**Background**

Electricians fit small distribution boards in workshops, shops and blocks of flats. Each three-phase circuit there needs one device that protects its cables and also switches it. We need a three-pole miniature circuit breaker for 32 A. We expect to sell 500,000 a year.

**Goals**

- Protect a 400 V, 50 Hz circuit. At 30 °C it carries 36.2 A without tripping and trips at 46.4 A within the hour.
- Trip at once on a short circuit, at a threshold between 160 and 320 A, and break 6 kA.
- A fault in any pole opens all three, even if the handle is held on.
- One handle works all poles, and up is on. It needs no more than 40 N and withstands that force. It must not reach off while a contact is welded.
- The handle can be sealed on or off with 0.8 mm wire.

**Constraints**

- Mounts on a 35 mm EN 60715 rail with lips 1 or 1.5 mm thick. It goes on by hand and comes off with a screwdriver. Nothing reaches more than 5.5 mm behind the rail's front face.
- Three 17.5 mm modules wide. The nose is 45 mm high and begins 44 mm in front of the rail, for a 46 mm cover window.
- At most 95 mm high, 80 mm in front of the rail with its handle, and 400 g.
- Each pole has a terminal above and below, for wire up to 25 mm² (6.4 mm round) or a 4 x 1.5 mm comb-bar pin. Screws take a size 2 cross driver and 2 Nm.
- Indoor use, pollution degree 2, IP20. Insulation for 440 V and 4 kV impulse.
- At most 13 W lost in all at 32 A.

The designer's answer:

**Three narrow poles**

Width is the tightest limit: each pole has 17.5 mm for everything. I consider one housing for all three poles. With four walls of 1.3 mm it gives each pole (52.5 - 5.2) / 3 = 15.8 mm inside. Three separate poles, each with its own two walls, give 14.9 mm. The common housing gains only 0.9 mm, and its partitions stop me loading parts from the side or calibrating a pole by itself. I choose three like poles, each a base and a cover that meet in the middle. That makes 1.5 million of each half a year, which suits injection moulding.

The halves are flame-retardant PA6-GF30. The mould opens across the pole, so walls get 0.6° of draft and the wire mouths and screw holes split at the seam. Thin walls with ribs, not solid blocks, also keep the mass down.

The rail and nose fix the outline. The handle sits in the nose with the mechanism behind it. The short-circuit coil lies under the upper terminal, the overload strip above the lower one, and the arc chamber fills the space in front of the rail.

**Opening while the handle is held**

If the handle pushed the contact carrier directly, a hand on it could hold a fault closed. So the handle's toggle pushes a wire link, and the link pushes a small catch on the carrier. A latch holds that catch. When the latch turns, the catch swings away and the carrier opens whatever the handle does.

I could hook the latch straight onto the link's thrust, about 30 N by my estimate. At a friction of 0.2 and a hook radius of 6.5 mm that takes 30 x 0.2 x 6.5 = 39 Nmm to release. The catch is a lever: the link acts about 3 mm from its peg and the hook 9 mm away, so the hook carries about 10 N and release takes 13 Nmm. The hook overlaps the catch by 0.5 mm.

One main spring opens the carrier and also presses the contacts. Closed, it is about 12.7 mm long against 21 mm free; at 1.57 N/mm that is 13 N. Acting 4.4 mm from the arm's peg, with the contact 13.1 mm away, it gives about 4.4 N at the contact. The open gap is 5.7 mm. Past dead centre the link holds the toggle on.

A horn on the carrier enters a gap in the toggle's drum when the contacts touch. If they weld, the drum meets the horn and the handle stops about 25° short of off.

Two loose couplers join the three latches. Their play lets a latch release almost without moving its neighbours. The opening carrier then throws its own latch further, and the couplers carry that movement across. I estimate 45 Nmm for this, enough up to a friction of about 0.27.

Carrier, latch and couplers are moulded in PBT-GF30. The catch is PPS-GF40, because it is loaded for as long as the breaker is on.

**Telling an overload from a short circuit**

For overload I pass the current through a bimetal strip, 7 x 0.8 mm, with 25.4 mm of it in the circuit. At 0.35 ohm mm²/m that is 1.6 mohm and 1.6 W. A strip half as wide would lose 3.3 W of the 4.3 W that a pole may lose, with coil, contacts and terminals still to add.

The latch must slip 0.5 mm at 6.5 mm radius, which is 0.9 mm at the trip link, 11.5 mm out. With the 1.2 mm gap at the strip, it must bow at least 2.1 mm. I estimate 1.7 mm at 36.2 A and 3.1 mm at 46.4 A. An M3 screw leans the strip's bracket to set each pole. It can only lower the trip current, so poles must be built to trip late. By these estimates they still trip between the two currents, so the gap must grow before release.

For short circuits, a single turn round an iron armature is the simplest magnet, but at equal gap its force is only 1/20 of that from 4.5 turns. I use 4.5 turns of 2.4 mm copper wire round a 4.5 mm plunger with 4 mm of stroke. Its spring starts at 5 mm x 0.2 N/mm = 1 N. The plunger's end is a ring of 9.7 mm², so the ideal gap formula gives 0.004 x √(2 x 1.0 / (1.257e-6 x 9.7e-6)) = 1,620 ampere-turns peak, or about 250 A rms. Leakage raises that, and there is room up to 320 A. The striker turns the latch first, then hits the contact arm and starts it open.

**Putting out 6 kA**

The fixed contact and a steel runner stand 19.5 mm apart. Steel plates between them split the arc, and each short arc needs roughly 25 V. At 2.5 mm pitch seven plates fit and make eight arcs, 200 V, which is less than a pole's 230 V. At 1.7 mm pitch eleven plates make twelve arcs, about 300 V. The plates are 0.8 mm thick with 0.9 mm gaps, pressed into two cheeks of vulcanised fibre. Gas leaves through louvres in the back that point upward.

**Terminals and rail**

Each terminal is a folded steel cage that an M5 screw draws forward, squeezing the wire against a serrated copper tongue. It opens 7.2 mm, enough for the 6.4 mm wire. The cage is stamped, folded so that two 2 mm laps carry the thread, tapped and then to be case hardened.

A fixed hook goes over the rail's upper lip. Below, a sprung acetal clip rides over the other lip, and its wedge takes up either thickness. A screwdriver pulls it down 3 mm by either of two ears beside the wire.

Copper strips, yoke, runner and plates come from progressive or blanking dies. Rivets, core and plunger are cold formed. Pins, adjusting screws and lock nuts are standard parts.

**From one pole to three**

The base lies on its side. Pins go in first, then toggle spring, toggle and carrier. The coil group and the bimetal group, already welded and brazed, drop in with the adjuster and plate stack. Main spring, catch, latch, latch spring and links follow, then the rail clip in the middle pole, and the cover closes the pole. Each pole is calibrated, then three are stacked with couplers between them and held by six long rivets. Plugs close the side ports and adjusting holes, and the handle bar snaps on last.

The rivets run through plastic sleeves that cross the seam, and 5.5 mm laps cover the seam beside the coil and the rail.

**Check against the brief**

- Width 52.5 mm for three modules, height 85 mm of 95, reach about 70 mm of 80 in front of the rail: met. Nose 45 mm, beginning at 44 mm: met.
- 5.5 mm behind the rail face: met at nominal size only, with nothing to spare. Case and clip must become shallower by their moulding tolerance.
- Mass: about 350 g estimated, to be weighed.
- Terminal sizes: met; the 7.2 mm opening takes the 6.4 mm wire and closes onto the 1.5 mm pin. Size 2 cross driver: met, with a matching recess behind a 7.7 mm hole. At 2 Nm the screw pulls about 2 / (0.2 x 0.005) = 2,000 N, or 141 MPa in an M5 thread. The cage's back wall may see 2,000 x 9.6 / 8 / 6 = 400 MPa in bending, but plain DC01 yields at 280 MPa or less: not met as drawn. The hardening isn't in the model yet; it or a thicker wall must be settled, then tested.
- One handle for all poles, up for on: met.
- Handle force: the links need at most 3 x 30 x 3.3 / 12.2 = 24 N, plus a few newtons for return springs and friction. To be tested, as is the handle's strength at 40 N.
- Sealing wire: met; the holes are 1.1 mm for 0.8 mm wire.
- Rail: both lips fit, as the hook's slot is 1.6 mm. A 40 N upward push on the handle puts about 80 N on the clip. Its wedge may then slip until the flat behind it holds, with 0.9 mm of overlap. To be tested.
- Loss: bimetal and coil take 2.2 W a pole; I estimate 11 W in all. To be tested.
- Overload currents: to be tested once the gap at the strip has grown. Every pole needs calibrating.
- Short-circuit threshold and 6 kA: to be tested. The 300 V of arc is above 230 V rms but below the 325 V peak. Whether it still cuts the current soon enough must be worked out; if not, the stack needs more plates.
- Opening all poles, with the handle held: to be tested. It depends on friction staying low, so the mechanism is greased.
- Blocking at a welded contact: to be tested.
- Insulation at pollution degree 2: clearances and creepage distances to be worked out, then tested. IP20: to be tested. The wire mouths are 9.3 mm wide, and nothing is sealed against dust.

design.py (build123d, millimetres) builds the pieces and their assembly, and ends with product, the parts list, where each made piece names the folder of its shop programs. Its other words: bodies: what moves as one, the first standing still; joins: how the copies of a body hold; joints: a tree, each at 0 in the pose drawn; after: joints that move first; springs: their two ends; order: each copy with the way it comes from, and how far; show: about six seconds of the product at work; stands: false if it is held, hung or bolted down; mounted: what a wall, door or bench holds; yearly: how many are made in a year; spec: the ratings, loads, sizes and flows of such a product; aside: pushed off its place meanwhile; tools: tool points with their payload. Part 1 of 2:

FILE: design.py
"""Three-pole miniature circuit breaker, 32 A, curve C, 400 V, 6 kA, drawn switched off.

Flat pieces are sketched in a pole's side view: x toward the rail, whose face is 0, y upward, z across the pole.
"""
from functools import cache
from math import acos, atan2, copysign, degrees, radians

from build123d import *


# Case
PITCH, HEIGHT, WALL, DRAFT = 17.5, 85, 1.3, 0.6
SIDE, MIDDLE = PITCH / 2, HEIGHT / 2
FLOOR = SIDE - WALL
BACK, FOOT, SHOULDER, FRONT = 5.5, 4, -44, -58.5
NOSE_LOW, NOSE_HIGH = MIDDLE - 22.5, MIDDLE + 22.5  # DIN 43880 size 1
RAIL_LOW, RAIL_HIGH, RAIL_SLOT = MIDDLE - 17.7, MIDDLE + 17.7, 1.6  # EN 60715 TH35, with lips of 1 or 1.5
RIVETS = [(-49.5, 57.5), (-41, 70.8), (-41, 16.5), (-23.3, 15.3), (-8.6, 36), (1.5, 66.2)]
SPARE_HOLES = [(-55.2, 57.5), (-7.4, 19.5)]
RIVET_D, RIVET_BORE, RIVET_HEAD_D, RIVET_HEAD_H, RIVET_SINK = 2, 2.3, 4, 0.8, 1.2
RIVET_GRIP = 3 * PITCH - 2 * RIVET_SINK
TAIL_BORE, FLARE_D, FLARE_T = 1.2, 3, 0.35  # the rivet's hollow tail
PORT, PORT_D, PORT_DEPTH = Vector(-49.5, 46), 10.5, 0.9
GATE_ROOM_D, GATE_ROOM = 2.2, 0.5  # a pocket in the port for the side plug's gate
NOTCHES = [-7 - 7.3 * i for i in range(4)]
PANELS = [(-57.6, -45.6, 52.5, 63.8), (-57.2, -46.5, 21.2, 39), (-35.5, -28.8, 9.4, 21.8)]  # rectangles are (x0, x1, y0, y1)
SIDE_SLOTS = [(-54, -51, 56.5, 58.5), (-8, -5.3, 4.7, 13.2)]
DIMPLES, SLITS = [((-29, 42), 4), ((-50, 34.3), 3.4), ((-3, MIDDLE), 1.2), ((-1.8, 4.5), 1)], [(-42.2, 38.7), (-42.2, 35.6)]  # the slits are blind
SIDE_LINE, TOP_LINES = [(-42, 65.5), (-39.8, 62.5), (-39.8, 41), (-37.2, 36)], (-2.2, -30.6, -37.4)

# Ribs in the case, and its vents
BARRIER, RAIL_SHIELD = [(-41.3, -40.2, 45.9, 68.5), (-41.3, -35.5, 45.9, 47.1)], (-2.05, -0.9, 42, 63.5)  # round the yoke; between arc runner and rail
LAPS, LAP_H = [(-41.2, -40.3, 46, 63.5), (-41.2, -35.6, 46, 47), (-1.95, -1.05, 42.1, 63.4)], 5.5  # both reach across the seam, for creepage
SLEEVE_R, SOCKET_D, SOCKET_SLOT = 2.04, 4.24, 0.25  # the cover's sockets are slots toward the axle: the pins place it, the sleeves keep it from turning
CORNER_R, ROOT_R, RIB_R = 0.6, 0.5, 0.3  # between walls, at the root of a wall, at the root of a rib
CONTACT_STOP = (-28.5, -25, 48.8, 50)
TERMINAL_WALLS = [(-40.2, -0.5, 12.4, 13.6), (-40.2, -37, 1, 13), (-43, -41.5, 1, 14.5), (-11.6, -0.5, 1, 2)]
SCREW_COLLAR = (-35.35, -34.1, 1, 13)  # takes the screwdriver's push
CAGE_STOP = [(-1, 71.4), (-0.5, 71.4), (0.65, 72.8), (0.65, 84), (-1, 84)]
CAGE_ROOM, PLATE_ROOMS = (-25, -1, 2, 12.4), [(-13, -10.2, 69, 71.4), (-24.8, -23.7, 63.4, 65)]
CAGE_TRACK, CAGE_GUIDES = (-25, -0.5, 1, 2), [(-25, -0.5, 7.1, 8.3), (-9, -4.3, 1.5, 14.3)]
SPRING_SEAT, SPRING_GUIDE, SPRING_SIDE = (-47.4, -41, 56, 59.2), (-47.4, -41, 51.4, 52.6), (-43, -41, 51, 58.1)
TUBE_SADDLE, TUBE_CAP = (-41, -28.2, 64.7, 65.9), (-41, -29, 67.5, 68.7)
CHUTE_ROOF = [(-24.8, -22.65, 62.1, 63.4), (-23.7, -22.65, 63, 67.9), (-23, -9, 66.7, 67.9), (-10.2, -9, 67, 72)]
ARC_WALL = [(-30.2, 46.5), (-30.2, 42), (-25, 37), (-25, 29.6), (-16.5, 29.6)]  # shields mechanism and bimetal; the arm swings in its slit
RISER_RIBS = [(-15.5, -14.15, 18.8, 22), (-13.05, -11.8, 18.8, 35), (-17.1, -15.15, 32, 36), (-14, -11, 35.45, 36.8)]  # 0.05 tight on the lower plate
KEY_D, CAP_D, CAP_T, CAP_GRIP = 3.2, 4.6, 0.8, 4.7  # the way to the adjusting screw, and its plug
NUT_BOX, NUT_SLOT = (-12.7, -1, 23.7, 31.9), (-11.6, -7.4, 25, 30.6)
KEY_ROOMS = [(-6.2, -CAP_GRIP, 25, 30.6), (-3.5, -1.7, 25, 30.6)]
BOSS_WEBS = [(-53.5, -51, 55.5, 59.5), (-10.5, -7, 31, 34.5), (2, 4.5, 63.7, 68.7), (-1.3, -0.1, 61, 66), (-40.2, -38.6, 13, 15.5)]
MAGNET_RIBS = [(-41, -29.7, 45.9, 47.1), (-28.6, -24.8, 46.2, 47.4), (-25.1, -23.9, 53, 58)]
CHUTE_RIBS = [(-3.2, -1, 64.1, 65.3), (-19, -14, 64.1, 65.3), (-22, -16, 39.7, 40.9)]
PLATE_PADS, STRIP_PADS = [(-15, -12, 18.8, 22), (-21, -17, 67, 72)], [(-41, -37.5, 50, 62), (-25, -22.7, 50, 61), (-2.9, -1, 48, 60)]
TRIP_X, GUIDE_TOP = -37.5, 5  # the trip link runs down past the rivet's boss; its guides stay under the braids
LINK_KEEPER = (TRIP_X - 0.6, TRIP_X + 0.6, 20.5, 41)
LINK_GUIDES = [(TRIP_X + x, TRIP_X + x + 1.1, 17, 24.5) for x in (-1.8, 0.7)]
LOUVRES, LOUVRE_GAP, LOUVRE_W = [(BACK - WALL / 2, 70.6 + 2.9 * i) for i in range(4)], 1.1, 10  # they turn the gas upward, away from the rail
DUCT_END = (0, 4.5, 80.4, 81.6)

# Handle
AXLE, AXLE_D, AXLE_L = Vector(-57.5, MIDDLE), 1.5, 16
DRUM_R, DRUM_W, CHEEK_R, SEAL_R, THROW = 5.3, 10.4, 6.3, 4.7, 80
HANDLE_OFF = 180 + THROW / 2
SEAL_GROOVES = [Vector(SEAL_R + 0.2, 0).rotate(Axis.Z, side * (THROW / 2 - 2)) for side in (1, -1)]
LEVER_T, LEVER_R, NECK_R = 3.4, 10.7, 7.9
BAR_L, BAR_W, BAR_IN, BAR_OUT, BAR_HOOKS = 48.4, 6.5, 7, 12.2, (-20, 16.2)
BARB, BARB_W, RELIEF_TOP = 0.3, 2.2, BAR_OUT - 1
BAR_RELIEFS = [(x - 2.4, x + 5, -2.5, 2.5) for x in BAR_HOOKS]  # the walls are thin here, and spring with the hooks

# Mechanism, greased; places are measured from the pivot, the crank from the axle, the catch's eye from its peg
PIVOT, PIVOT_D, PIVOT_L, HUB_R, PEG_R = Vector(-49, 40), 2, 14, 2.4, 1.2
INNER, OUTER, HUB_END = 0.9, 3.4, DRUM_W / 2  # levels: carrier and latch lie to either side of the arm
LEAN, HOOK_L, CATCH_L, ENGAGEMENT = -47, 6.5, 9, 0.5
HOOK_BACK, HOOK_FACE = -1.6, -0.3
CATCH_AT = Vector(CATCH_L, -HOOK_L).rotate(Axis.Z, LEAN)
CATCH_EYE, CATCH_PEG_R, PLAY = Vector(-2.1, -2.4), 1.7, 0.06
LIFT, TAKE_UP = 10, 9.3  # degrees: at off the catch is lifted past the hook, to be sure of relatching; the handle first takes that up
HORN, HORN_GAP = (Vector(0, 2), Vector(-2.6, 4.8)), (27, 112)  # while the contacts touch, the carrier's horn stands in a gap of the drum and bars off
CRANK = Vector(3.3, 0).rotate(Axis.Z, 13)  # ends past dead centre, where the main spring holds the handle on
TOGGLE_EYES = (CRANK.rotate(Axis.Z, -HANDLE_OFF), Vector(9.2, 0))
LINK_FROM, LINK_TO = AXLE + CRANK, PIVOT + CATCH_AT + CATCH_EYE.rotate(Axis.Z, LEAN - LIFT)
LINK = dict(wire=1.2, span=(LINK_TO - LINK_FROM).length + 2 * PLAY, legs=(4, 4))  # its legs lie on the loaded sides of their eyes
TRIP_LINK = dict(wire=1, span=19.4, legs=(3.3, 11.2))  # as built it trips late; the adjusting screw then shortens the bimetal's free travel
ARM_AT, ARM_T, NOSE_AT, NOSE_R = Vector(8.3, -5), 1.5, Vector(22.3, -1), 1.8
SEAT_AT, TRIP_EYE, PADDLE_AT = Vector(5.1, 2.5), Vector(TRIP_X - PIVOT.X, -1.2), Vector(16.6, -1.85)
ANVIL = [(NOSE_AT.X - NOSE_R, -2.1), (14, -0.95)]  # the striker meets this edge of the arm once it has turned the latch
REST_AT = ARM_AT + (-4.7, -PEG_R)  # post for the open arm's heel and the latch spring's leg
COUPLER_AT, COUPLER_D, COUPLER_BOSS_R = Vector(7.7, 0).rotate(Axis.Z, 88), 2, 1.9
COUPLER_BOSS_END = 6  # reaches past the hub, so that the latch spring's leg stays on it
STOP_AT = Vector(-HUB_R - PEG_R, -8)
PINS = [(PIVOT, PIVOT_D, PIVOT_L, 2.1), (AXLE, AXLE_D, AXLE_L, 1.65)]  # place, diameter, length, radius of the boss
SWING, UNLATCH, COLLAPSE, WIPE, BOW = 23.8, 6, 53.5, 15.8, 7  # degrees of carrier, latch, catch, arm and hot bimetal

# Terminals, for wires to 25 mm2 or comb pins 4 x 1.5
SCREW_Y, ACCESS_D = 7.7, 7.7
MOUTH_W, MOUTH_FRONT, MOUTH_BACK, FUNNEL_BACK, MOUTH_NOTCH = 9.3, -10.5, -3, 0.3, (-13.8, -10, -1.9, 1.9)
TONGUE_W, PLATE_T, PLATE_W, BEND_R, TONGUE_TIP, TONGUE_ROOT = 8, 1.2, 11, 1, 3.3, 13.55
TONGUE = MOUTH_FRONT + 0.2 - PLATE_T / 2  # its face stands proud of the mouth's edge
SERRATIONS, SERRATION = [SCREW_Y + 2.4 * i for i in (-1, 0, 1)], (5.5, 0.5, 0.2)  # length, width, depth
CAGE_T, CAGE_L, CAGE_W, CAGE_DEPTH, CAGE_TRAVEL = 2, 9, 11.6, 10.5, 7.2
SHUTTER_T, APRON_L, APRON_W = 1, 4.5, 7
SCREW_D, SCREW_PITCH, SCREW_L, HEAD_D, HEAD_H = 5, 0.8, 24, 8.4, 3.5
CAGE_X, SCREW_X = TONGUE - (PLATE_T + CAGE_T) / 2 - 0.05, TONGUE - PLATE_T / 2 - SCREW_L
CROSS_L, CROSS_W, CROSS_CORE, CROSS_DEPTH, SLOT_DEPTH = 5, 1.1, 2.4, 2.5, 1.2

# Magnetic release and fixed contact
COIL_X, COIL_R, COIL_WIRE, COIL_PITCH, COIL_TURNS = -33, 4.6, 2.4, 2.6, 4.5
LEAD_LOW, LEAD_HIGH, LEAD_R, LEAD_UP = 8, 3.8, 3, 3
CONTACT, TIP_L, TIP_W, TIP_T = Vector(-26.8, 46.5), 3.6, 4, 1
COIL_Y = CONTACT.Y + TIP_T + PLATE_T + COIL_WIRE / 2
LEAD_X = COIL_X + LEAD_HIGH + LEAD_R + (COIL_WIRE + PLATE_T) / 2
YOKE_T, YOKE_Y, YOKE_H, STRIP_W = 1.2, 48.4, 14.9, 13
TUBE_D, TUBE_BORE, TUBE_L, CORE_L, SPIGOT_D, FLANGE_T = 6.6, 5, 18.2, 6, 3.2, 0.8
PLUNGER_D, PLUNGER_L, STROKE, WELL_D, WELL_DEPTH, WEB_TOP = 4.5, 8, 4, 2.8, 5.5, 6.7
STRIKER_D, STUD_D, HAMMER_D, HAMMER_T, CORE_BORE = 1.8, 1.2, 4, 0.9, 2
CLINCH_D, CLINCH_T, STAKE_D, STAKE_T = 4, 0.3, 2.2, 0.6  # the core is clinched in the yoke, the striker hot staked in the plunger
STRIKER_L = WELL_DEPTH + STROKE + CORE_L + YOKE_T + CLINCH_T  # sets the air gap
PLUNGER_Y, CORE_R, EYE_R = YOKE_Y + CORE_L + STROKE, TUBE_BORE / 2 - 0.03, STUD_D / 2 + 0.03
PLUNGER = [(EYE_R, WELL_DEPTH), (WELL_D / 2, WELL_DEPTH), (WELL_D / 2, 0), (PLUNGER_D / 2, 0), (PLUNGER_D / 2, PLUNGER_L),
           (WELL_D / 2, PLUNGER_L), (WELL_D / 2, WEB_TOP), (EYE_R, WEB_TOP)]

# Thermal release and arc chute
BIMETAL_T, BIMETAL_W, BIMETAL_Y, RISER, RISER_TOP, ADJUSTER_Y = 0.8, 7, 25.9, -13.6, 35.5, 27.8
BRACKET_W, BRACKET_ROOT, BRACKET_TOP, NUT_H = 5, 19.7, 30.3, 4
BRAID_D, BRAID_L = 2.3, 33  # two braids side by side
BRAID = [(-45.5, 39.6), (-33, 39.5), (-28.5, 34), (-33, 28), (-40, BIMETAL_Y + (BIMETAL_T + BRAID_D) / 2)]
RUNNER_T, CHUTE = 1, Vector(-12.85, 56)
SPLITTERS, SPLITTER_PITCH, SPLITTER_T, SPLITTER_W, SPLITTER_H = 11, 1.7, 0.8, 12.4, 15
TAB_W, TAB_Y, LINER_T = 3, (-3, 4), 1
SPLITTER_X = [SPLITTER_PITCH * (i - (SPLITTERS - 1) / 2) for i in range(SPLITTERS)]

# Middle lines of the bent strips
UPPER_PLATE = [(TONGUE, HEIGHT - TONGUE_TIP), (TONGUE, 69), (LEAD_X, 69), (LEAD_X, 63.5)]
LOWER_PLATE = [(TONGUE, TONGUE_TIP), (TONGUE, 15), (RISER, 17.7), (RISER, RISER_TOP)]
FIXED_CONTACT = [(-29.2, CONTACT.Y + TIP_T + PLATE_T / 2), (-23.2, CONTACT.Y + TIP_T + PLATE_T / 2), (-23.2, 62)]
YOKE = [(3.2, -YOKE_T / 2), (-6.5, -YOKE_T / 2), (-6.5, YOKE_H + YOKE_T / 2), (5, YOKE_H + YOKE_T / 2)]
BIMETAL_X, RUNNER_X = RISER - (PLATE_T + BIMETAL_T) / 2, RISER - (PLATE_T + RUNNER_T) / 2
BIMETAL = [(BIMETAL_X, 31), (BIMETAL_X, BIMETAL_Y), (-42, BIMETAL_Y)]
RUNNER = [(RUNNER_X, 31.5), (RUNNER_X, 39), (-2.6, 46.1), (-2.6, 61)]
CAGE = [(-3.8, 0), (CAGE_W / 2, 0), (CAGE_W / 2, CAGE_DEPTH), (-CAGE_W / 2, CAGE_DEPTH),
        (-CAGE_W / 2, -CAGE_T - 0.05), (4.5, -CAGE_T - 0.05)]

# Rail clip and springs
CLIP_W, WING_W, EAR_W, CLIP_FACE, CLIP_TRAVEL, WING_LOW, WING_TOP, LUG_TOP = 7, 11, 14, 0.85, 3, 13.5, 21, 10
CLIP_TIP, CLIP_POCKET = RAIL_LOW + 2.8, (-1.45, 1.45, LUG_TOP - 2, LUG_TOP + 12.5)
CLIP_CHANNEL, CLIP_RECESS = [(CLIP_FACE - 0.2, BACK + 0.5, -0.5, top) for top in (RAIL_LOW + 0.3, 5.7)]
CLIP_STEPS = [(6.6, 3.8), (LUG_TOP + CLIP_TRAVEL + 0.2, 2.55)]  # up to these heights its face is set back, for the shutter and for the case's lug
CLIP_WEDGE = [(RAIL_LOW + 0.5, CLIP_FACE), (RAIL_LOW + 1.9, RAIL_SLOT), (CLIP_TIP + 1, RAIL_SLOT), (CLIP_TIP + 1, CLIP_FACE)]  # presses the lip home
MAIN_SPRING = dict(wire=0.55, outer=4, active_coils=14, free_length=21, fitted_length=15.5)
PLUNGER_SPRING = dict(wire=0.25, outer=2.6, active_coils=15, free_length=14.5, fitted_length=WELL_DEPTH + STROKE)  # sets curve C
CLIP_SPRING = dict(wire=0.45, outer=2.5, active_coils=16, free_length=14.5, fitted_length=CLIP_POCKET[3] - LUG_TOP)
CLIP_SPRING_X = 2


def heading(v):
    return degrees(atan2(v.Y, v.X))


def torsion(wire, r, coils, preload, overhang, first, second):
    """Sizes of a left-hand torsion spring whose legs lie against two posts, each (place, radius), and overhang them."""
    (lean_a, leg_a), (lean_b, leg_b) = [
        (degrees(acos((r + wire / 2 + post) / at.length)), (at.length**2 - (r + wire / 2 + post) ** 2) ** 0.5 + overhang)
        for at, post in (first, second)]
    start = heading(first[0]) - lean_a
    turns = coils + (start - heading(second[0]) - lean_b) % 360 / 360
    return dict(wire=wire, r=r, pitch=wire + 0.08, turns=turns, start=start, legs=(leg_a, leg_b), preload=preload)


DRUM_PEG, DRUM_PEG_R = Vector(0, 4.2), 0.7
TOGGLE_SPRING = torsion(0.45, 2.3, 5, 40, 0.8, (PIVOT + STOP_AT - AXLE, PEG_R), (DRUM_PEG.rotate(Axis.Z, HANDLE_OFF), DRUM_PEG_R))
LATCH_SPRING = torsion(0.3, 2.3, 3, 45, 0.4, (REST_AT, PEG_R - 0.05), (COUPLER_AT, COUPLER_BOSS_R - 0.05))
TOGGLE_SPRING_Z, LATCH_SPRING_Z = -6.5, 3.7


def drafted(amount, mode=Mode.ADD, angle=DRAFT, root_r=0):
    """Extrudes the pending sketch with the mould's draft; root_r rounds a rib into the floor that it stands on."""
    solids = []
    for solid in extrude(amount=amount, dir=(0, 0, 1), mode=Mode.PRIVATE).solids():
        ends = solid.faces().filter_by(Plane.XY).sort_by(Axis.Z, reverse=amount < 0)
        root = Plane(ends[0].center(), z_dir=(0, 0, copysign(1, amount)))
        solid = solid.draft(solid.faces() - ends, root, angle)
        if root_r:
            floor = Solid.make_cylinder(HEIGHT, 1, root.offset(-1))
            solid += floor
            solid = solid.fillet(root_r, (solid.edges() - floor.edges()).group_by(Axis(root.origin, root.z_dir))[0]) - floor
        solids.append(solid)
    add(solids, mode=mode)


def blocks(*spans, mode=Mode.ADD):
    """Sketches rectangles, each (x0, x1, y0, y1)."""
    for x0, x1, y0, y1 in spans:
        with Locations(((x0 + x1) / 2, (y0 + y1) / 2)):
            Rectangle(x1 - x0, abs(y1 - y0), mode=mode)


def both_ends(*spans):
    """Rectangles at the lower terminal and their twins at the upper one."""
    return [*spans, *[(x0, x1, HEIGHT - y0, HEIGHT - y1) for x0, x1, y0, y1 in spans]]


def corners(sketch):
    """The vertices at which a sketch's outlines point outward, but for those at small steps."""
    found = []
    for face in sketch.faces():
        edges = face.outer_wire().order_edges()
        found += [face.vertices().sort_by_distance(a @ 1)[0] for a, b in zip(edges, [*edges[1:], edges[0]])
                  if min(a.length, b.length) > 0.8 and face.is_inside(a @ 1 + (b % 0 - a % 1) / 20)]
    return found


def level(z):
    return Plane.XY.offset(z)


def band(line, thickness):
    """An even band along a middle line, with round corners."""
    with BuildSketch() as sketch:
        with BuildLine():
            FilletPolyline(*line, radius=BEND_R + thickness / 2)
        trace(line_width=thickness)
    return sketch.sketch


def strip(line, thickness, width):
    """A strip bent along a middle line."""
    with BuildPart() as part:
        with BuildSketch():
            add(band(line, thickness))
        extrude(amount=width / 2, both=True)
    return part.part


@cache
def case_body():
    """The outside of half a pole."""
    with BuildPart() as part:
        with BuildSketch() as side:
            Polygon((SHOULDER, 0), (BACK, 0), (BACK, 6.5), (FOOT, 8), (FOOT, 23), (1.2, RAIL_LOW), (0, RAIL_LOW), (0, RAIL_HIGH),
                    (1.1, RAIL_HIGH), (RAIL_SLOT, RAIL_HIGH - 0.25), (2, 57.5), (BACK, 57.5), (BACK, HEIGHT), (SHOULDER, HEIGHT),
                    (SHOULDER, NOSE_HIGH), (FRONT, NOSE_HIGH), (FRONT, 27), (FRONT + 0.4, 26.6), (FRONT + 0.4, NOSE_LOW),
                    (SHOULDER, NOSE_LOW), align=None)
            fillet([v for v in side.vertices() if v.X < 0 and round(v.Y) in (0, HEIGHT)], 1.5)
            fillet([v for v in side.vertices() if v.X < SHOULDER - 1 and round(v.Y) in (NOSE_LOW, NOSE_HIGH)], 1.5)
            fillet([v for v in side.vertices() if v.X > FOOT and round(v.Y) in (0, HEIGHT)], 0.8)
        drafted(SIDE)
        chamfer(part.faces().sort_by(Axis.Z)[-1].edges(), 0.25)
        with BuildSketch(Location(AXLE)) as cheek:
            Circle(CHEEK_R)
            blocks((-0.8, 1, -10, 10))
            fillet(cheek.vertices().filter_by(lambda v: -1 < v.X < 0 and abs(v.Y) < 7), 3)
        drafted(SIDE - 0.4)
    return part.part


def case_rooms():
    """The hollow of half a pole, between the partitions and rivet bosses that reach the seam."""
    with BuildPart() as part:
        with BuildSketch(level(FLOOR)) as rooms:
            Polygon((SHOULDER + WALL, WALL), (-WALL, WALL), (-WALL, RAIL_HIGH + WALL),
                    (BACK - WALL, RAIL_HIGH + WALL), (BACK - WALL, HEIGHT - WALL), (SHOULDER + WALL, HEIGHT - WALL),
                    (SHOULDER + WALL, NOSE_HIGH - WALL), (FRONT + WALL, NOSE_HIGH - WALL), (FRONT + WALL, 29),
                    (FRONT + WALL + 0.4, 28), (FRONT + WALL + 0.4, NOSE_LOW + WALL), (SHOULDER + WALL, NOSE_LOW + WALL), align=None)
            with Locations(AXLE):
                Circle(SEAL_R)
            offset(amount=-FLOOR * radians(DRAFT), kind=Kind.INTERSECTION)
            blocks(*both_ends(*TERMINAL_WALLS, SCREW_COLLAR), *BARRIER, RAIL_SHIELD, SPRING_SEAT, SPRING_GUIDE, TUBE_SADDLE, TUBE_CAP,
                   *CHUTE_ROOF, *BOSS_WEBS, NUT_BOX, DUCT_END, mode=Mode.SUBTRACT)
            Polygon(*CAGE_STOP, align=None, mode=Mode.SUBTRACT)
            blocks(*KEY_ROOMS)
            with Locations(*RIVETS, *SPARE_HOLES):
                Circle(SLEEVE_R + 0.9, mode=Mode.SUBTRACT)
            fillet(corners(rooms), CORNER_R)
            blocks(*both_ends(CAGE_ROOM), NUT_SLOT, *PLATE_ROOMS)  # cages, nut and upper plate rest in square corners
        drafted(-FLOOR, angle=-DRAFT)
        fillet(part.edges().group_by(Axis.Z)[-1], ROOT_R)
    return part.part


@cache
def case_half():
    """What base and cover have alike."""
    with BuildPart() as part:
        add(case_body())
        add(case_rooms(), mode=Mode.SUBTRACT)

        # Toggle window: its ends stop the lever
        with BuildSketch(Location(AXLE)):
            Circle(DRUM_R + 0.2)
            with PolarLocations(6, 5, HANDLE_OFF - THROW, THROW, endpoint=True):
                Rectangle(4, LEVER_T + 0.05)
        drafted(HUB_END + 0.15, Mode.SUBTRACT)

        # Lower ribs and pads, by the level that they reach
        for top, spans in [(3.8, [*MAGNET_RIBS, *CHUTE_RIBS, *RISER_RIBS]), (4.9, both_ends(CAGE_TRACK)),
                           (PLATE_W / 2 + 0.1, PLATE_PADS), (COIL_R + COIL_WIRE / 2 + 0.1, [CONTACT_STOP]),
                           ((CAGE_W + CAGE_T) / 2 + 0.2, both_ends(*CAGE_GUIDES)), (STRIP_W / 2 + 0.1, STRIP_PADS)]:
            with BuildSketch(level(FLOOR)):
                blocks(*spans)
            drafted(top - FLOOR, root_r=RIB_R if FLOOR - top > WALL else 0)
        with BuildSketch(level(FLOOR)):
            add(band(ARC_WALL, 1))
        drafted(1.9 - FLOOR, root_r=ROOT_R)
        with BuildSketch(level(FLOOR)):
            with Locations(PORT):
                Circle(PORT_D / 2 + 1)
            with Locations(AXLE):
                Circle(3.5)
        extrude(amount=-0.5)
        with BuildSketch(level(FLOOR)), Locations(PORT):  # backs the gate's pocket
            Circle(GATE_ROOM_D / 2 + 0.8)
        extrude(amount=-0.5 - GATE_ROOM)
        for at, d, length, boss in PINS:  # the pins are pressed into the base
            with BuildSketch(level(FLOOR)), Locations(at):
                Circle(boss)
            drafted(HUB_END + 0.15 - FLOOR)
            with Locations(at):
                Cylinder(d / 2 - 0.006, length + 0.1, mode=Mode.SUBTRACT)

        # Bores
        with BuildSketch(), Locations(*RIVETS, *SPARE_HOLES):
            Circle(RIVET_BORE / 2)
        drafted(SIDE, Mode.SUBTRACT)
        with BuildSketch():
            with Locations(AXLE, AXLE - (SEAL_R, 0)):  # the front one takes a sealing wire
                Circle(0.55)
            SlotArc(CenterArc(PIVOT, COUPLER_AT.length, heading(COUPLER_AT) - UNLATCH, SWING + UNLATCH, mode=Mode.PRIVATE), COUPLER_D + 0.4)
        extrude(amount=SIDE, mode=Mode.SUBTRACT)
        with Locations((SHOULDER, SCREW_Y), (SHOULDER, HEIGHT - SCREW_Y)):
            Cylinder(ACCESS_D / 2, 12, rotation=(0, 90, 0), mode=Mode.SUBTRACT)
        with Locations((SCREW_X - HEAD_H / 2, SCREW_Y), (SCREW_X - HEAD_H / 2, HEIGHT - SCREW_Y)):
            Cylinder(HEAD_D / 2 + 0.15, HEAD_H + 0.3, rotation=(0, 90, 0), mode=Mode.SUBTRACT)
            Cylinder(SCREW_D / 2 + 0.2, 3 * HEAD_H, rotation=(0, 90, 0), mode=Mode.SUBTRACT)
        with Locations((-6.4, ADJUSTER_Y)):
            Cylinder(KEY_D / 2, 13, rotation=(0, 90, 0), mode=Mode.SUBTRACT)
        with Locations((0, ADJUSTER_Y)):
            Cylinder(CAP_D / 2 + 0.05, 2 * CAP_T, rotation=(0, 90, 0), mode=Mode.SUBTRACT)
        with Locations((COIL_X, 65.3)):
            Cylinder(TUBE_D / 2 + 0.05, 2, rotation=(90, 0, 0), mode=Mode.SUBTRACT)
        with Locations(PIVOT + SEAT_AT + (0, MAIN_SPRING["fitted_length"] - 4)):
            Cylinder(MAIN_SPRING["outer"] / 2 + 0.4, 8, rotation=(90, 0, 0), mode=Mode.SUBTRACT)
        with Locations((TONGUE, 13), (TONGUE, HEIGHT - 13)):
            Box(PLATE_T + 0.2, 1.6, TONGUE_W + 0.3, mode=Mode.SUBTRACT)

        # Wire mouths, notched in front, with a round funnel at the back
        with BuildSketch(Plane.XZ, Plane.XZ.offset(-HEIGHT)) as mouth:
            blocks((MOUTH_FRONT, MOUTH_BACK, -MOUTH_W / 2, MOUTH_W / 2), MOUTH_NOTCH)
            fillet(mouth.vertices().group_by(Axis.X)[-1], 4.4)
        extrude(amount=2.1, both=True, mode=Mode.SUBTRACT)
        for y, inward in ((0, 1), (HEIGHT, -1)):
            with BuildSketch(Plane.XZ.offset(-y)) as funnel:
                blocks((-6, FUNNEL_BACK, -MOUTH_W / 2, MOUTH_W / 2))
                fillet(funnel.vertices().group_by(Axis.X)[-1], 4.4)
            extrude(amount=4, dir=(MOUTH_BACK - FUNNEL_BACK, inward * WALL), mode=Mode.SUBTRACT)

        # Slots for the shutters, gas vents, and the clip's channel, grooves, screwdriver recess and spring lug
        with BuildSketch():
            blocks(*both_ends((-2, 1, 2, 3.4), (-2, -0.1, 2, 4.8)))
        drafted(APRON_W / 2 + 0.2, Mode.SUBTRACT)
        with BuildSketch(), Locations(*LOUVRES):
            Rectangle(3.2, LOUVRE_GAP, rotation=45)
        drafted(LOUVRE_W / 2, Mode.SUBTRACT)
        with BuildSketch():
            blocks(CLIP_CHANNEL)
        drafted(CLIP_W / 2 + 0.2, Mode.SUBTRACT)
        with BuildSketch():
            blocks((CLIP_FACE - 0.2, 2.7, WING_LOW - CLIP_TRAVEL - 0.05, WING_TOP + 0.05))
        drafted(FLOOR - 0.5, Mode.SUBTRACT)
        with BuildSketch():
            blocks(CLIP_RECESS)
        drafted(FLOOR, Mode.SUBTRACT)
        with BuildSketch(level(CLIP_W / 2 + 0.4)):
            blocks((0, 2.4, LUG_TOP - 1.6, LUG_TOP))
        drafted(-CLIP_W / 2 - 0.4)

        # Side face: counterbores, port, panels, line, slot, dimples and edge notches
        with BuildSketch(level(SIDE)):
            with Locations(*RIVETS, *SPARE_HOLES):
                Circle(2.35)
        extrude(amount=-RIVET_SINK, mode=Mode.SUBTRACT)
        with BuildSketch(level(SIDE)):
            with Locations(PORT):
                Circle(PORT_D / 2)
            blocks(*SIDE_SLOTS)
        extrude(amount=-PORT_DEPTH, mode=Mode.SUBTRACT)
        with BuildSketch(level(SIDE)), Locations(PORT):
            Circle(GATE_ROOM_D / 2)
        extrude(amount=-PORT_DEPTH - GATE_ROOM, mode=Mode.SUBTRACT)
        with BuildSketch(level(SIDE)) as panels:
            blocks(*PANELS)
            fillet(panels.vertices(), 1)
            add(band(SIDE_LINE, 0.6))
        extrude(amount=-0.2, mode=Mode.SUBTRACT)
        with BuildSketch(level(SIDE)):
            for at, d in DIMPLES:
                with Locations(at):
                    Circle(d / 2)
            with Locations(*SLITS):
                SlotOverall(3.6, 0.9, rotation=-8)
        extrude(amount=-0.4, mode=Mode.SUBTRACT)
        with BuildSketch(Plane.XZ, Plane.XZ.offset(-HEIGHT)), Locations(*[(x, SIDE + 1) for x in NOTCHES]):
            Circle(1.7)
        extrude(amount=0.9, both=True, mode=Mode.SUBTRACT)
    return part.part


def top_lines():
    """Fine grooves across the cover's top."""
    with BuildPart() as part:
        with BuildSketch(level(SIDE)):
            blocks(*[(x - 0.3, x + 0.3, HEIGHT - 0.2, HEIGHT + 1) for x in TOP_LINES])
        drafted(-SIDE)
    return part.part


def make_cover():
    with BuildPart() as part:
        add(case_half())
        add(top_lines(), mode=Mode.SUBTRACT)
        for at, d, length, _ in PINS:  # cones lead the pins into slip fits
            with Locations(at):
                Cylinder(d / 2 + 0.02, length + 0.1, mode=Mode.SUBTRACT)
            with Locations(at + (0, 0, HUB_END + 0.3)):
                Cone(d / 2 + 0.6, d / 2, 0.6, mode=Mode.SUBTRACT)
        with BuildSketch():  # sockets for the base's sleeves and laps
            for at in RIVETS:
                with Locations(at):
                    SlotCenterToCenter(SOCKET_SLOT, SOCKET_D, heading(AXLE - at))
            blocks(*[(x0 - 0.2, x1 + 0.2, y0 - 0.2, y1 + 0.2) for x0, x1, y0, y1 in LAPS], SPRING_SIDE)
        drafted(LAP_H + 0.2, Mode.SUBTRACT)
        with BuildSketch(level(FLOOR)):  # keeps the trip link in its eye
            blocks(LINK_KEEPER)
        drafted(5.1 - FLOOR, root_r=RIB_R)
    return part.part


def make_base():
    with BuildPart() as part:
        add(case_half().mirror(Plane.XY))
        with BuildSketch():  # rivet sleeves and laps cross the seam
            with Locations(*RIVETS):
                Circle(SLEEVE_R)
                Circle(RIVET_BORE / 2, mode=Mode.SUBTRACT)
            blocks(*LAPS)
        drafted(LAP_H)
        with BuildSketch(level(-FLOOR)), Locations(PIVOT + STOP_AT):  # stops the carrier, holds the toggle spring
            Circle(PEG_R + 0.03)
            blocks((-5, 0, -1, 1))
        drafted(FLOOR - 1.5, root_r=RIB_R)
        with BuildSketch(level(-FLOOR)):  # trip link's guide
            blocks(*LINK_GUIDES)
        drafted(FLOOR - GUIDE_TOP, root_r=RIB_R)
    return part.part


def make_side_plug():
    with BuildPart() as part:
        with BuildSketch():
            Circle(PORT_D / 2 + 0.04)
        extrude(amount=PORT_DEPTH)
        chamfer(part.edges().sort_by(Axis.Z)[-1], 0.2)
        with BuildSketch(), PolarLocations(PORT_D / 2 - 0.3, 12, 15):  # crush ribs
            Circle(0.45)
        extrude(amount=PORT_DEPTH - 0.25)
    return part.part


def make_adjuster_plug():
    """Snaps in flush after calibration, and stands between the live screw and the rail."""
    with BuildPart() as part:
        shank, barb, ledge = KEY_D / 2 - 0.05, KEY_D / 2 + BARB, -CAP_GRIP
        add(turned([(0, 0), (CAP_D / 2, 0), (CAP_D / 2, -CAP_T), (shank, -CAP_T), (shank, ledge), (barb, ledge), (barb, ledge - 0.2),
                    (shank - 0.15, ledge - 1.2), (0, ledge - 1.2)]))
        with BuildSketch(level(-CAP_T)):  # a slit and two flats leave two springy legs
            blocks((-0.55, 0.55, -barb, barb), (-barb, barb, 1, barb), (-barb, barb, -barb, -1))
        extrude(amount=-2 * CAP_GRIP, mode=Mode.SUBTRACT)
    return part.part


def rivet_section(tail):
    """Half a rivet, with its tail's corners measured from the face that it grips."""
    shank, head, bore, face = RIVET_D / 2, RIVET_HEAD_D / 2, TAIL_BORE / 2, RIVET_GRIP / 2
    return [(0, 1 - face), (bore, 1 - face), *[(r, -face - z) for r, z in tail], (shank, face), (head, face),
            (head, face + RIVET_HEAD_H - 0.15), (head - 0.15, face + RIVET_HEAD_H), (0, face + RIVET_HEAD_H)]


def make_rivet():
    return turned(rivet_section([(TAIL_BORE / 2, FLARE_T), (FLARE_D / 2, FLARE_T), (FLARE_D / 2, 0), (RIVET_D / 2, 0)]))


def make_toggle():
    with BuildPart() as part:
        with BuildSketch(level(HUB_END)) as side:
            Circle(DRUM_R)
            blocks((0, LEVER_R, -LEVER_T / 2, LEVER_T / 2))
            chamfer(side.vertices().group_by(Axis.X)[-1], 0.5)
            with Locations((NECK_R - 0.6, LEVER_T / 2), (NECK_R - 0.6, -LEVER_T / 2)):  # for the bar's hooks
                Rectangle(1.2, 0.9, mode=Mode.SUBTRACT)
            with Locations(*SEAL_GROOVES):  # grooves for a sealing wire, on and off
                Circle(0.8, mode=Mode.SUBTRACT)
        drafted(-DRUM_W)
        with BuildSketch(level(-HUB_END)):  # spring's room, and the gap for the carrier's horn
            Circle(DRUM_R - 0.95)
            Polygon((0, 0), *[Vector(9, 0).rotate(Axis.Z, a - HANDLE_OFF) for a in HORN_GAP], align=None)
            Circle(1.65, mode=Mode.SUBTRACT)
            with Locations(DRUM_PEG):
                Circle(DRUM_PEG_R, mode=Mode.SUBTRACT)
            with Locations(*SEAL_GROOVES):
                Circle(1.8, mode=Mode.SUBTRACT)
        drafted(6.4, Mode.SUBTRACT)
        with BuildSketch(level(-HUB_END)):
            Circle(AXLE_D / 2 + 0.15)
        drafted(DRUM_W, Mode.SUBTRACT)
        with Locations(level(HUB_END)), Locations(*TOGGLE_EYES):
            Hole(LINK["wire"] / 2 + PLAY, 3.1)
        with BuildSketch(Plane.XZ.rotated((0, 0, -82)), Plane.XZ.rotated((0, 0, 52))):  # fields for the on and off marks
            blocks((DRUM_R - 0.18, DRUM_R + 1, -4.1, 4.1))
        revolve(revolution_arc=30, mode=Mode.SUBTRACT)
    return part.part


def make_handle_bar():
    with BuildPart() as part:
        with BuildSketch(level(BAR_IN)):
            Rectangle(BAR_L, BAR_W)
        drafted(BAR_OUT - BAR_IN)
        fillet(part.edges().filter_by(Axis.X).group_by(Axis.Z)[-1], 1.2)
        half = LEVER_T / 2 + 0.05
        with BuildSketch(level(BAR_IN)):  # a pocket for each lever
            blocks((-22.9, -6.6, -half, half), (-5.3, 5.3, -half, half), (6.6, BAR_L, -half, half))
        drafted(LEVER_R + 0.05 - BAR_IN, Mode.SUBTRACT)
        with BuildSketch(level(BAR_IN)):
            blocks(*BAR_RELIEFS)
        drafted(RELIEF_TOP - BAR_IN, Mode.SUBTRACT)
        with BuildSketch(*[Plane.YZ.offset(x) for x in BAR_HOOKS]):  # hooks
            crest = LEVER_T / 2 - BARB
            Polygon((crest + 0.5, BAR_IN), (2.7, BAR_IN), (2.7, NECK_R), (crest, NECK_R), (crest, NECK_R - 0.2), align=None)
            mirror(about=Plane.YZ)
        extrude(amount=BARB_W / 2, both=True)
        for x in BAR_HOOKS:
            with Locations((x - 1.7, 0, BAR_IN), (x + 1.7, 0, BAR_IN)):  # slits free the hooks
                Box(1, BAR_W + 1, 4, mode=Mode.SUBTRACT)
            with Locations((x, 0, BAR_IN)):
                Box(3, BAR_W + 1, 0.2, mode=Mode.SUBTRACT)
            with BuildSketch(level(BAR_OUT)):  # windows over the hooks
                blocks((x - 1.3, x + 1.3, 0.7, 2.5), (x - 1.3, x + 1.3, -2.5, -0.7))
            drafted(NECK_R - BAR_OUT, Mode.SUBTRACT)
        with BuildSketch(level(BAR_OUT)):  # end slots
            blocks((19, BAR_L, 0.7, 1.7), (19, BAR_L, -1.7, -0.7))
        drafted(-1.6, Mode.SUBTRACT)
        with BuildSketch(level(BAR_OUT)), GridLocations(0, 0.8, 1, 5):  # grip
            Rectangle(PITCH, 0.4)
        extrude(amount=-0.25, mode=Mode.SUBTRACT)
    return part.part


def make_carrier():
    with BuildPart() as part:
        shoulder = [Vector(HOOK_FACE, y).rotate(Axis.Z, LEAN) for y in (-1.5, -5)]  # the latch rests on it, and is thrown by it to trip the other poles
        with BuildSketch(mode=Mode.PRIVATE) as spine:  # carries the link's thrust from the catch's peg to the hub
            Polygon(*shoulder, (-2.2, -5.5), CATCH_AT - (2.3, 0.4), CATCH_AT + (2.3, 0), (3.3, -7), (2, -5), (2, 0), align=None)
            Circle(2.1)
            with Locations(CATCH_AT):
                Circle(2.4)
        with BuildSketch(level(-INNER)) as plate:
            Polygon((-HUB_R, HUB_R), (-HUB_R, -13.6), (3.6, -13.6), (12, -7.5), (12, -3), (HUB_R, -3), (HUB_R, HUB_R), align=None)
            fillet(plate.vertices(), 2)
            add(spine.sketch)
            SlotCenterPoint((HORN[0] + HORN[1]) / 2, HORN[1], 1.6)
        drafted(INNER - OUTER)
        with BuildSketch(level(-INNER)):
            add(spine.sketch)
        drafted(2 * INNER - 0.1)
        with BuildSketch(level(-OUTER)):  # hub, and a rib behind the spine
            Circle(2.1)
            SlotCenterPoint(CATCH_AT / 2, CATCH_AT, 1.6)
        drafted(OUTER - HUB_END)
        for at, radius, top in [(CATCH_AT, CATCH_PEG_R, HUB_END), (ARM_AT, PEG_R + 0.2, OUTER), (REST_AT, PEG_R, HUB_END)]:
            with BuildSketch(level(-INNER)), Locations(at):
                Circle(radius)
            drafted(top + INNER)
        Hole(PIVOT_D / 2 + PLAY)
    return part.part


def make_catch():
    with BuildPart() as part:
        with BuildSketch(level(INNER)):
            Polygon((-CATCH_L - 0.2, 0), (2.2 - CATCH_L, 0), CATCH_EYE - (1.1, 1.2), CATCH_EYE + (0.7, -1.5), (1.2, -2.1), (0, 2.5),
                    (1.3 - CATCH_L, 1.6), (-CATCH_L - 0.2, 0.5), align=None)
            Circle(CATCH_PEG_R + 0.9)
            with Locations(CATCH_EYE):
                Circle(1.7)
        drafted(HUB_END - INNER)
        Hole(CATCH_PEG_R + 0.04)
        with Locations(CATCH_EYE):
            Hole(LINK["wire"] / 2 + PLAY)
    return part.part


def make_latch():
    with BuildPart() as part:
        tooth = ENGAGEMENT - 0.2
        with BuildSketch(level(INNER)):
            Circle(HUB_R)
            Polygon((HOOK_BACK, 0), (HOOK_BACK, -HOOK_L - 1.9), (-0.8, -HOOK_L - 1.9), (tooth, -HOOK_L - 0.4), (tooth, -HOOK_L - 0.03),
                    (HOOK_FACE, -HOOK_L - 0.03), (HOOK_FACE, 0), rotation=LEAN, align=None)  # hook
            Polygon((0, -2.2), (8, -2.6), (8, -9), (11, -9), (14, -3), PADDLE_AT - (0, 0.8), PADDLE_AT + (0, 0.8), (9, 1), (0, 1.6),
                    align=None)  # tail, with a cheek that keeps the arm upright on its peg
            SlotArc(CenterArc((0, 0), ARM_AT.length, heading(ARM_AT) - 25, 27 + UNLATCH, mode=Mode.PRIVATE), 3.3, mode=Mode.SUBTRACT)
            SlotCenterPoint(COUPLER_AT / 2, COUPLER_AT, 3.2)
            with Locations(COUPLER_AT):
                Circle(COUPLER_BOSS_R)
            with Locations(PADDLE_AT):  # the striker hits this end first
                Circle(0.9)
        drafted(OUTER - INNER)
        with BuildSketch(level(INNER).rotated((0, 0, LEAN))):  # lies on the carrier's shoulder
            blocks((HOOK_BACK, HOOK_FACE, -5.2, -2.6))
        drafted(0.2 - 2 * INNER)
        with BuildSketch(level(INNER)), Locations(COUPLER_AT):
            Circle(COUPLER_BOSS_R)
        drafted(-INNER - COUPLER_BOSS_END)
        for at, top in [((0, 0), HUB_END), (COUPLER_AT, COUPLER_BOSS_END)]:
            with BuildSketch(level(OUTER)), Locations(at):
                Circle(COUPLER_BOSS_R - 0.05)
            extrude(amount=top - OUTER)
        for at, d in [((0, 0), PIVOT_D), (COUPLER_AT, COUPLER_D), (TRIP_EYE, TRIP_LINK["wire"])]:
            with Locations(at):
                Hole(d / 2 + PLAY)
    return part.part


def make_coupler():
    """Its thin ends have play in the latches: a release turns its own latch alone, and the opening carrier throws the others."""
    with BuildPart() as part:
        Cylinder(COUPLER_D / 2 - 0.2, PITCH - 2)
        Cylinder(COUPLER_D / 2, PITCH - 2 * COUPLER_BOSS_END - 0.2)
        Cylinder(2.5, 2 * PORT_DEPTH - 0.2)  # runs between two poles and keeps the pin square
    return part.part


def u_link(wire, span, legs):
    with BuildPart() as part:
        with BuildLine(Plane.XZ):
            FilletPolyline((0, -legs[0]), (0, 0), (span, 0), (span, -legs[1]), radius=wire)
        with BuildSketch(level(-legs[0])):
            Circle(wire / 2)
        sweep()
    return part.part


def make_link():
    return u_link(**LINK)


def make_trip_link():
    return u_link(**TRIP_LINK)


def wound(wire, r, pitch, turns, legs, **_):
    """Left-hand coils with two straight legs."""
    with BuildPart() as part:
        first, last = Plane.XZ, Plane(Location((0, 0, pitch * turns), (0, 0, -360 * turns)) * Plane.XZ.location)
        with BuildSketch(first), Locations((r, 0)):
            Circle(wire / 2)
        arcs = round(2 * turns)
        arc = sweep(path=Edge.make_helix(pitch, pitch * turns / arcs, r, lefthand=True), is_frenet=True, mode=Mode.PRIVATE)
        add([Pos(Z=pitch * turns * i / arcs) * Rot(Z=-360 * turns * i / arcs) * arc for i in range(arcs)])
        for plane, length in ((first, -legs[0]), (last, legs[1])):
            with BuildSketch(plane), Locations((r, 0)):
                Circle(wire / 2)
            extrude(amount=length)
    return part.part


def make_toggle_spring():
    return wound(**TOGGLE_SPRING)


def make_latch_spring():
    return wound(**LATCH_SPRING)


def make_coil():
    with BuildPart() as part:
        add(wound(COIL_WIRE, COIL_R, COIL_PITCH, COIL_TURNS, (LEAD_LOW, LEAD_HIGH)))
        end = Vector(-COIL_R, LEAD_HIGH, COIL_PITCH * COIL_TURNS)
        with BuildLine():
            bend = TangentArc(end, end + (0, LEAD_R, LEAD_R), tangent=(0, 1, 0))
            Line(bend @ 1, bend @ 1 + (0, 0, LEAD_UP))
        with BuildSketch(Plane(end, x_dir=(-1, 0, 0), z_dir=(0, 1, 0))):
            Circle(COIL_WIRE / 2)
        sweep()
    return part.part


def coil_spring(wire, outer, fitted_length, **_):
    with BuildPart() as part:
        with BuildSketch():
            Circle(outer / 2)
            Circle(outer / 2 - wire, mode=Mode.SUBTRACT)
        extrude(amount=fitted_length)
    return part.part


def make_main_spring():
    return coil_spring(**MAIN_SPRING)


def make_plunger_spring():
    return coil_spring(**PLUNGER_SPRING)


def make_clip_spring():
    return coil_spring(**CLIP_SPRING)


def make_contact_arm():
    """The main spring bears between the carrier's pivot and the arm's: it opens the pole, and presses the closed contact."""
    with BuildPart() as part:
        with BuildSketch() as side:
            Polygon(SEAT_AT + (-2.4, 0), (SEAT_AT.X - 2.4, ARM_AT.Y), (5.2, ARM_AT.Y), (5.8, -8.8), (13, -8.8), (16, -7), (31, -7), (31, -4.8),
                    NOSE_AT + (NOSE_R, -2), NOSE_AT + (NOSE_R, 0), NOSE_AT - (NOSE_R, 0), *ANVIL,
                    (SEAT_AT.X + 1.85, -1.7), SEAT_AT + (1.85, 0), align=None)
            fillet(side.vertices().filter_by(lambda v: v.Y < -1.5), 0.8)
            with Locations(NOSE_AT):
                Circle(NOSE_R)
            with Locations(SEAT_AT):
                RectangleRounded(2, 4, 0.7)
            with Locations(ARM_AT):
                Circle(PEG_R + 0.25, mode=Mode.SUBTRACT)
        extrude(amount=ARM_T / 2, both=True)
    return part.part


def make_fixed_contact():
    return strip(FIXED_CONTACT, PLATE_T, STRIP_W)


def make_contact_tip():
    with BuildPart() as part:
        with BuildSketch():
            RectangleRounded(TIP_L, TIP_W, 0.5)
        extrude(amount=TIP_T)
    return part.part


def make_yoke():
    with BuildPart() as part:
        add(strip(YOKE, YOKE_T, STRIP_W))
        for y, d in ((0, SPIGOT_D), (YOKE_H, TUBE_D)):
            with Locations(Plane.XZ.offset(-y)):
                Hole(d / 2 + 0.05, YOKE_T)
    return part.part


def turned(profile):
    """A round piece from its half section."""
    with BuildPart() as part:
        with BuildSketch(Plane.XZ):
            Polygon(*profile, align=None)
        revolve()
    return part.part

def make_tube():
    return turned([(TUBE_BORE / 2, 0), (TUBE_D / 2, 0), (TUBE_D / 2, TUBE_L), (0, TUBE_L), (0, TUBE_L - 0.8), (TUBE_BORE / 2 - 0.17, TUBE_L - 0.8)])


def core_section(tail):
    """Half a core, with its tail's corners measured from the yoke's underside."""
    return [*[(r, -YOKE_T - z) for r, z in tail], (SPIGOT_D / 2, 0), (TUBE_D / 2, 0), (TUBE_D / 2, FLANGE_T), (CORE_R, FLANGE_T),
            (CORE_R, CORE_L), (CORE_BORE / 2, CORE_L)]


def make_core():
    return turned(core_section([(CORE_BORE / 2, CLINCH_T), (CLINCH_D / 2, CLINCH_T), (CLINCH_D / 2, 0), (SPIGOT_D / 2, 0)]))


def make_plunger():
    return turned(PLUNGER)


def striker_section(tail):
    """Half a striker, with its stud's corners measured from the plunger's web. The hammer spans both latch and contact arm."""
    face = -STRIKER_L - HAMMER_T
    return [(0, face), (HAMMER_D / 2, face), (HAMMER_D / 2, -STRIKER_L), (STRIKER_D / 2, -STRIKER_L), (STRIKER_D / 2, 0), (STUD_D / 2, 0),
            *[(r, WEB_TOP - WELL_DEPTH + z) for r, z in tail]]


def make_striker():
    return turned(striker_section([(STUD_D / 2, 0), (STAKE_D / 2, 0), (STAKE_D / 2, STAKE_T), (0, STAKE_T)]))


def make_bimetal():
    return strip(BIMETAL, BIMETAL_T, BIMETAL_W)


def make_arc_runner():
    return strip(RUNNER, RUNNER_T, STRIP_W)


def make_splitter():
    with BuildPart() as part:
        with BuildSketch() as plate:
            Rectangle(SPLITTER_W, SPLITTER_H)
            fillet(plate.vertices(), 0.5)
            with Locations(*[(0, y) for y in TAB_Y]):
                RectangleRounded(SPLITTER_W + 2 * LINER_T + 0.3, TAB_W, 0.4)
            Polygon((-3.6, -SPLITTER_H / 2), (3.6, -SPLITTER_H / 2), (0, 1), align=None, mode=Mode.SUBTRACT)
            fillet(plate.vertices().filter_by(lambda v: abs(v.X) < 4), 0.7)
        extrude(amount=SPLITTER_T / 2, both=True)
    return part.part


def make_chute_cheek():
    """Carries the splitters, and runs on downward as the arc chamber's liner."""
    with BuildPart() as part:
        with BuildSketch() as sheet:
            Polygon((-9.7, -15), (-1, -15), (9.7, -8.5), (9.7, 8), (-9.7, 8), align=None)
            fillet(sheet.vertices(), 0.5)
            with Locations(*[(x, y) for x in SPLITTER_X for y in TAB_Y]):
                Rectangle(SPLITTER_T - 0.04, TAB_W, mode=Mode.SUBTRACT)
        extrude(amount=LINER_T / 2, both=True)
    return part.part


def terminal_plate(line):
    """A bent strip that ends in a narrow, serrated tongue."""
    with BuildPart() as part:
        add(strip(line, PLATE_T, PLATE_W))
        with Locations(*[(TONGUE, y, side * (TONGUE_W + PLATE_W) / 2) for y in (0, HEIGHT) for side in (1, -1)]):
            Box(2 * PLATE_T, 2 * TONGUE_ROOT, PLATE_W, mode=Mode.SUBTRACT)
        length, width, depth = SERRATION
        with Locations(*[(TONGUE + PLATE_T / 2, at) for y in SERRATIONS for at in (y, HEIGHT - y)]):
            Box(2 * depth, width, length, mode=Mode.SUBTRACT)
    return part.part


def make_upper_plate():
    return terminal_plate(UPPER_PLATE)


def make_lower_plate():
    """A slot frees the bimetal's bracket, which the adjusting screw bends forward; the frame round it carries the arc runner."""
    with BuildPart() as part:
        add(terminal_plate(LOWER_PLATE))
        with BuildSketch(Plane.YZ.offset(RISER)):
            half = BRACKET_W / 2
            blocks((BRACKET_ROOT, BRACKET_TOP + PLATE_T, -half - PLATE_T, half + PLATE_T))
            blocks((BRACKET_ROOT, BRACKET_TOP, -half, half), mode=Mode.SUBTRACT)
        extrude(amount=PLATE_T, both=True, mode=Mode.SUBTRACT)
    return part.part


def make_cage():
    with BuildPart() as part:
        add(strip(CAGE, CAGE_T, CAGE_L))
        with Locations(Plane.XZ):
            Hole(SCREW_D / 2, 2 * CAGE_T)  # M5 through both laps
    return part.part


def make_shutter():
    """Covers the cage's outer edge; its apron shuts the mouth behind the cage as this comes forward."""
    with BuildPart() as part:
        front, back, half = CAGE[-1][1] - CAGE_T / 2, CAGE_DEPTH + CAGE_T / 2, APRON_W / 2
        outside, inside = (CAGE_W + CAGE_T) / 2, (CAGE_W - CAGE_T) / 2
        with BuildSketch() as frame:
            blocks((front - SHUTTER_T, back, -outside, outside), (back, back + APRON_L, -half, half))
            blocks((CAGE_T / 2, back - CAGE_T, -inside, inside), mode=Mode.SUBTRACT)
            fillet(frame.vertices().filter_by(lambda v: abs(v.Y) > half + 1), BEND_R)
        extrude(amount=-SHUTTER_T)
        with BuildSketch():  # lugs take it along with the cage, and the case keeps it on
            blocks((front - 0.8, front + 0.03, -half, half), (back - 0.03, back + 0.8, -half, half))
        extrude(amount=1.4)
    return part.part


def cross_recess():
    with BuildSketch() as recess:  # PZ2 with straight flanks
        Rectangle(CROSS_L, CROSS_W)
        Rectangle(CROSS_W, CROSS_L)
        Rectangle(CROSS_CORE, CROSS_CORE, rotation=45)
        with PolarLocations(CROSS_CORE / 2, 4, 45):  # the small points between the wings
            Rectangle(0.6, 0.6, rotation=45)
    return recess.sketch


def make_terminal_screw():
    with BuildPart() as part:
        with BuildSketch():
            Circle(HEAD_D / 2)
        extrude(amount=HEAD_H)
        fillet(part.edges().sort_by(Axis.Z)[-1], 1)
        with BuildSketch():
            Circle(SCREW_D / 2)
        extrude(amount=-SCREW_L)
        with BuildSketch(level(HEAD_H)):
            add(cross_recess())
        extrude(amount=-CROSS_DEPTH, mode=Mode.SUBTRACT)
        with Locations((0, 0, HEAD_H)):
            Box(HEAD_D, CROSS_W, 2 * SLOT_DEPTH, mode=Mode.SUBTRACT)
    return part.part


def make_rail_clip():
    with BuildPart() as part:
        with BuildSketch(level(CLIP_FACE)):  # a screwdriver pulls either ear down, beside the wire and behind the terminal's wall
            blocks((-CLIP_W / 2, CLIP_W / 2, 0, CLIP_TIP), (-EAR_W / 2, EAR_W / 2, 0, 2))
        drafted(BACK - CLIP_FACE)
        with BuildSketch(level(CLIP_FACE)):
            blocks((-WING_W / 2, WING_W / 2, WING_LOW, WING_TOP))
        drafted(1.6)
        with BuildSketch(level(CLIP_FACE)):
            blocks(CLIP_POCKET)
        drafted(CLIP_SPRING["outer"], Mode.SUBTRACT)
        with BuildSketch(Plane.YZ):
            blocks(*[(-1, top, 0, depth) for top, depth in CLIP_STEPS], (9, RAIL_LOW - 1.5, FOOT + 0.2, BACK))
            Polygon(*reversed(CLIP_WEDGE), align=None)
            Polygon((CLIP_TIP, RAIL_SLOT + 0.5), (CLIP_TIP, BACK), (RAIL_LOW, BACK), align=None)  # the ramp that rides over the lip
        extrude(amount=EAR_W, both=True, mode=Mode.SUBTRACT)
    return part.part


def pin(d, length):
    with BuildPart() as part:
        with BuildSketch():
            Circle(d / 2)
        extrude(amount=length)
        chamfer(part.edges().filter_by(GeomType.CIRCLE), d / 10)
    return part.part


def make_toggle_pin():
    return pin(AXLE_D, AXLE_L)


def make_pivot_pin():
    return pin(PIVOT_D, PIVOT_L)


def make_adjusting_screw():
    with BuildPart() as part:
        add(pin(3, 6).moved(Pos(0, 0, -6)))
        with BuildSketch():
            RegularPolygon(0.75, 6, major_radius=False)
        extrude(amount=-2, mode=Mode.SUBTRACT)
    return part.part


def make_adjusting_nut():
    with BuildPart() as part:
        with BuildSketch():
            RegularPolygon(2.75, 6, major_radius=False)
        extrude(amount=2.4)
        with BuildSketch():  # the nylon ring locks the setting
            Circle(2.6)
        extrude(amount=NUT_H)
        Hole(1.5)
    return part.part


POLES = [Plane.YZ.offset(PITCH * i).location for i in (-1, 0, 1)]
UPRIGHT, REARWARD, FORWARD = Rot(-90, 0, 0), Rot(0, 90, 0), Rot(0, -90, 0)
ENDS = (SCREW_Y, HEIGHT - SCREW_Y)


def each(piece, at=(0, 0), z=0, turn=Rot()):
    """A copy in every pole."""
    return [pole * Pos(Vector(at) + (0, 0, z)) * turn * piece for pole in POLES]


if __name__ == "__main__":
    side_plug, rivet, coupler, cage, screw = make_side_plug(), make_rivet(), make_coupler(), make_cage(), make_terminal_screw()
    splitter, cheek, shutter = make_splitter(), make_chute_cheek(), make_shutter()
    assembly = Compound(children=[
        *each(make_base()),  # Base
        *each(make_cover()),  # Cover
        POLES[0] * Pos(PORT + (0, 0, PORT_DEPTH - SIDE)) * Rot(180, 0, 0) * side_plug,  # Side plug-1
        POLES[2] * Pos(PORT + (0, 0, SIDE - PORT_DEPTH)) * side_plug,  # Side plug-2
        *[POLES[1] * Pos(at) * rivet for at in RIVETS],  # Rivet
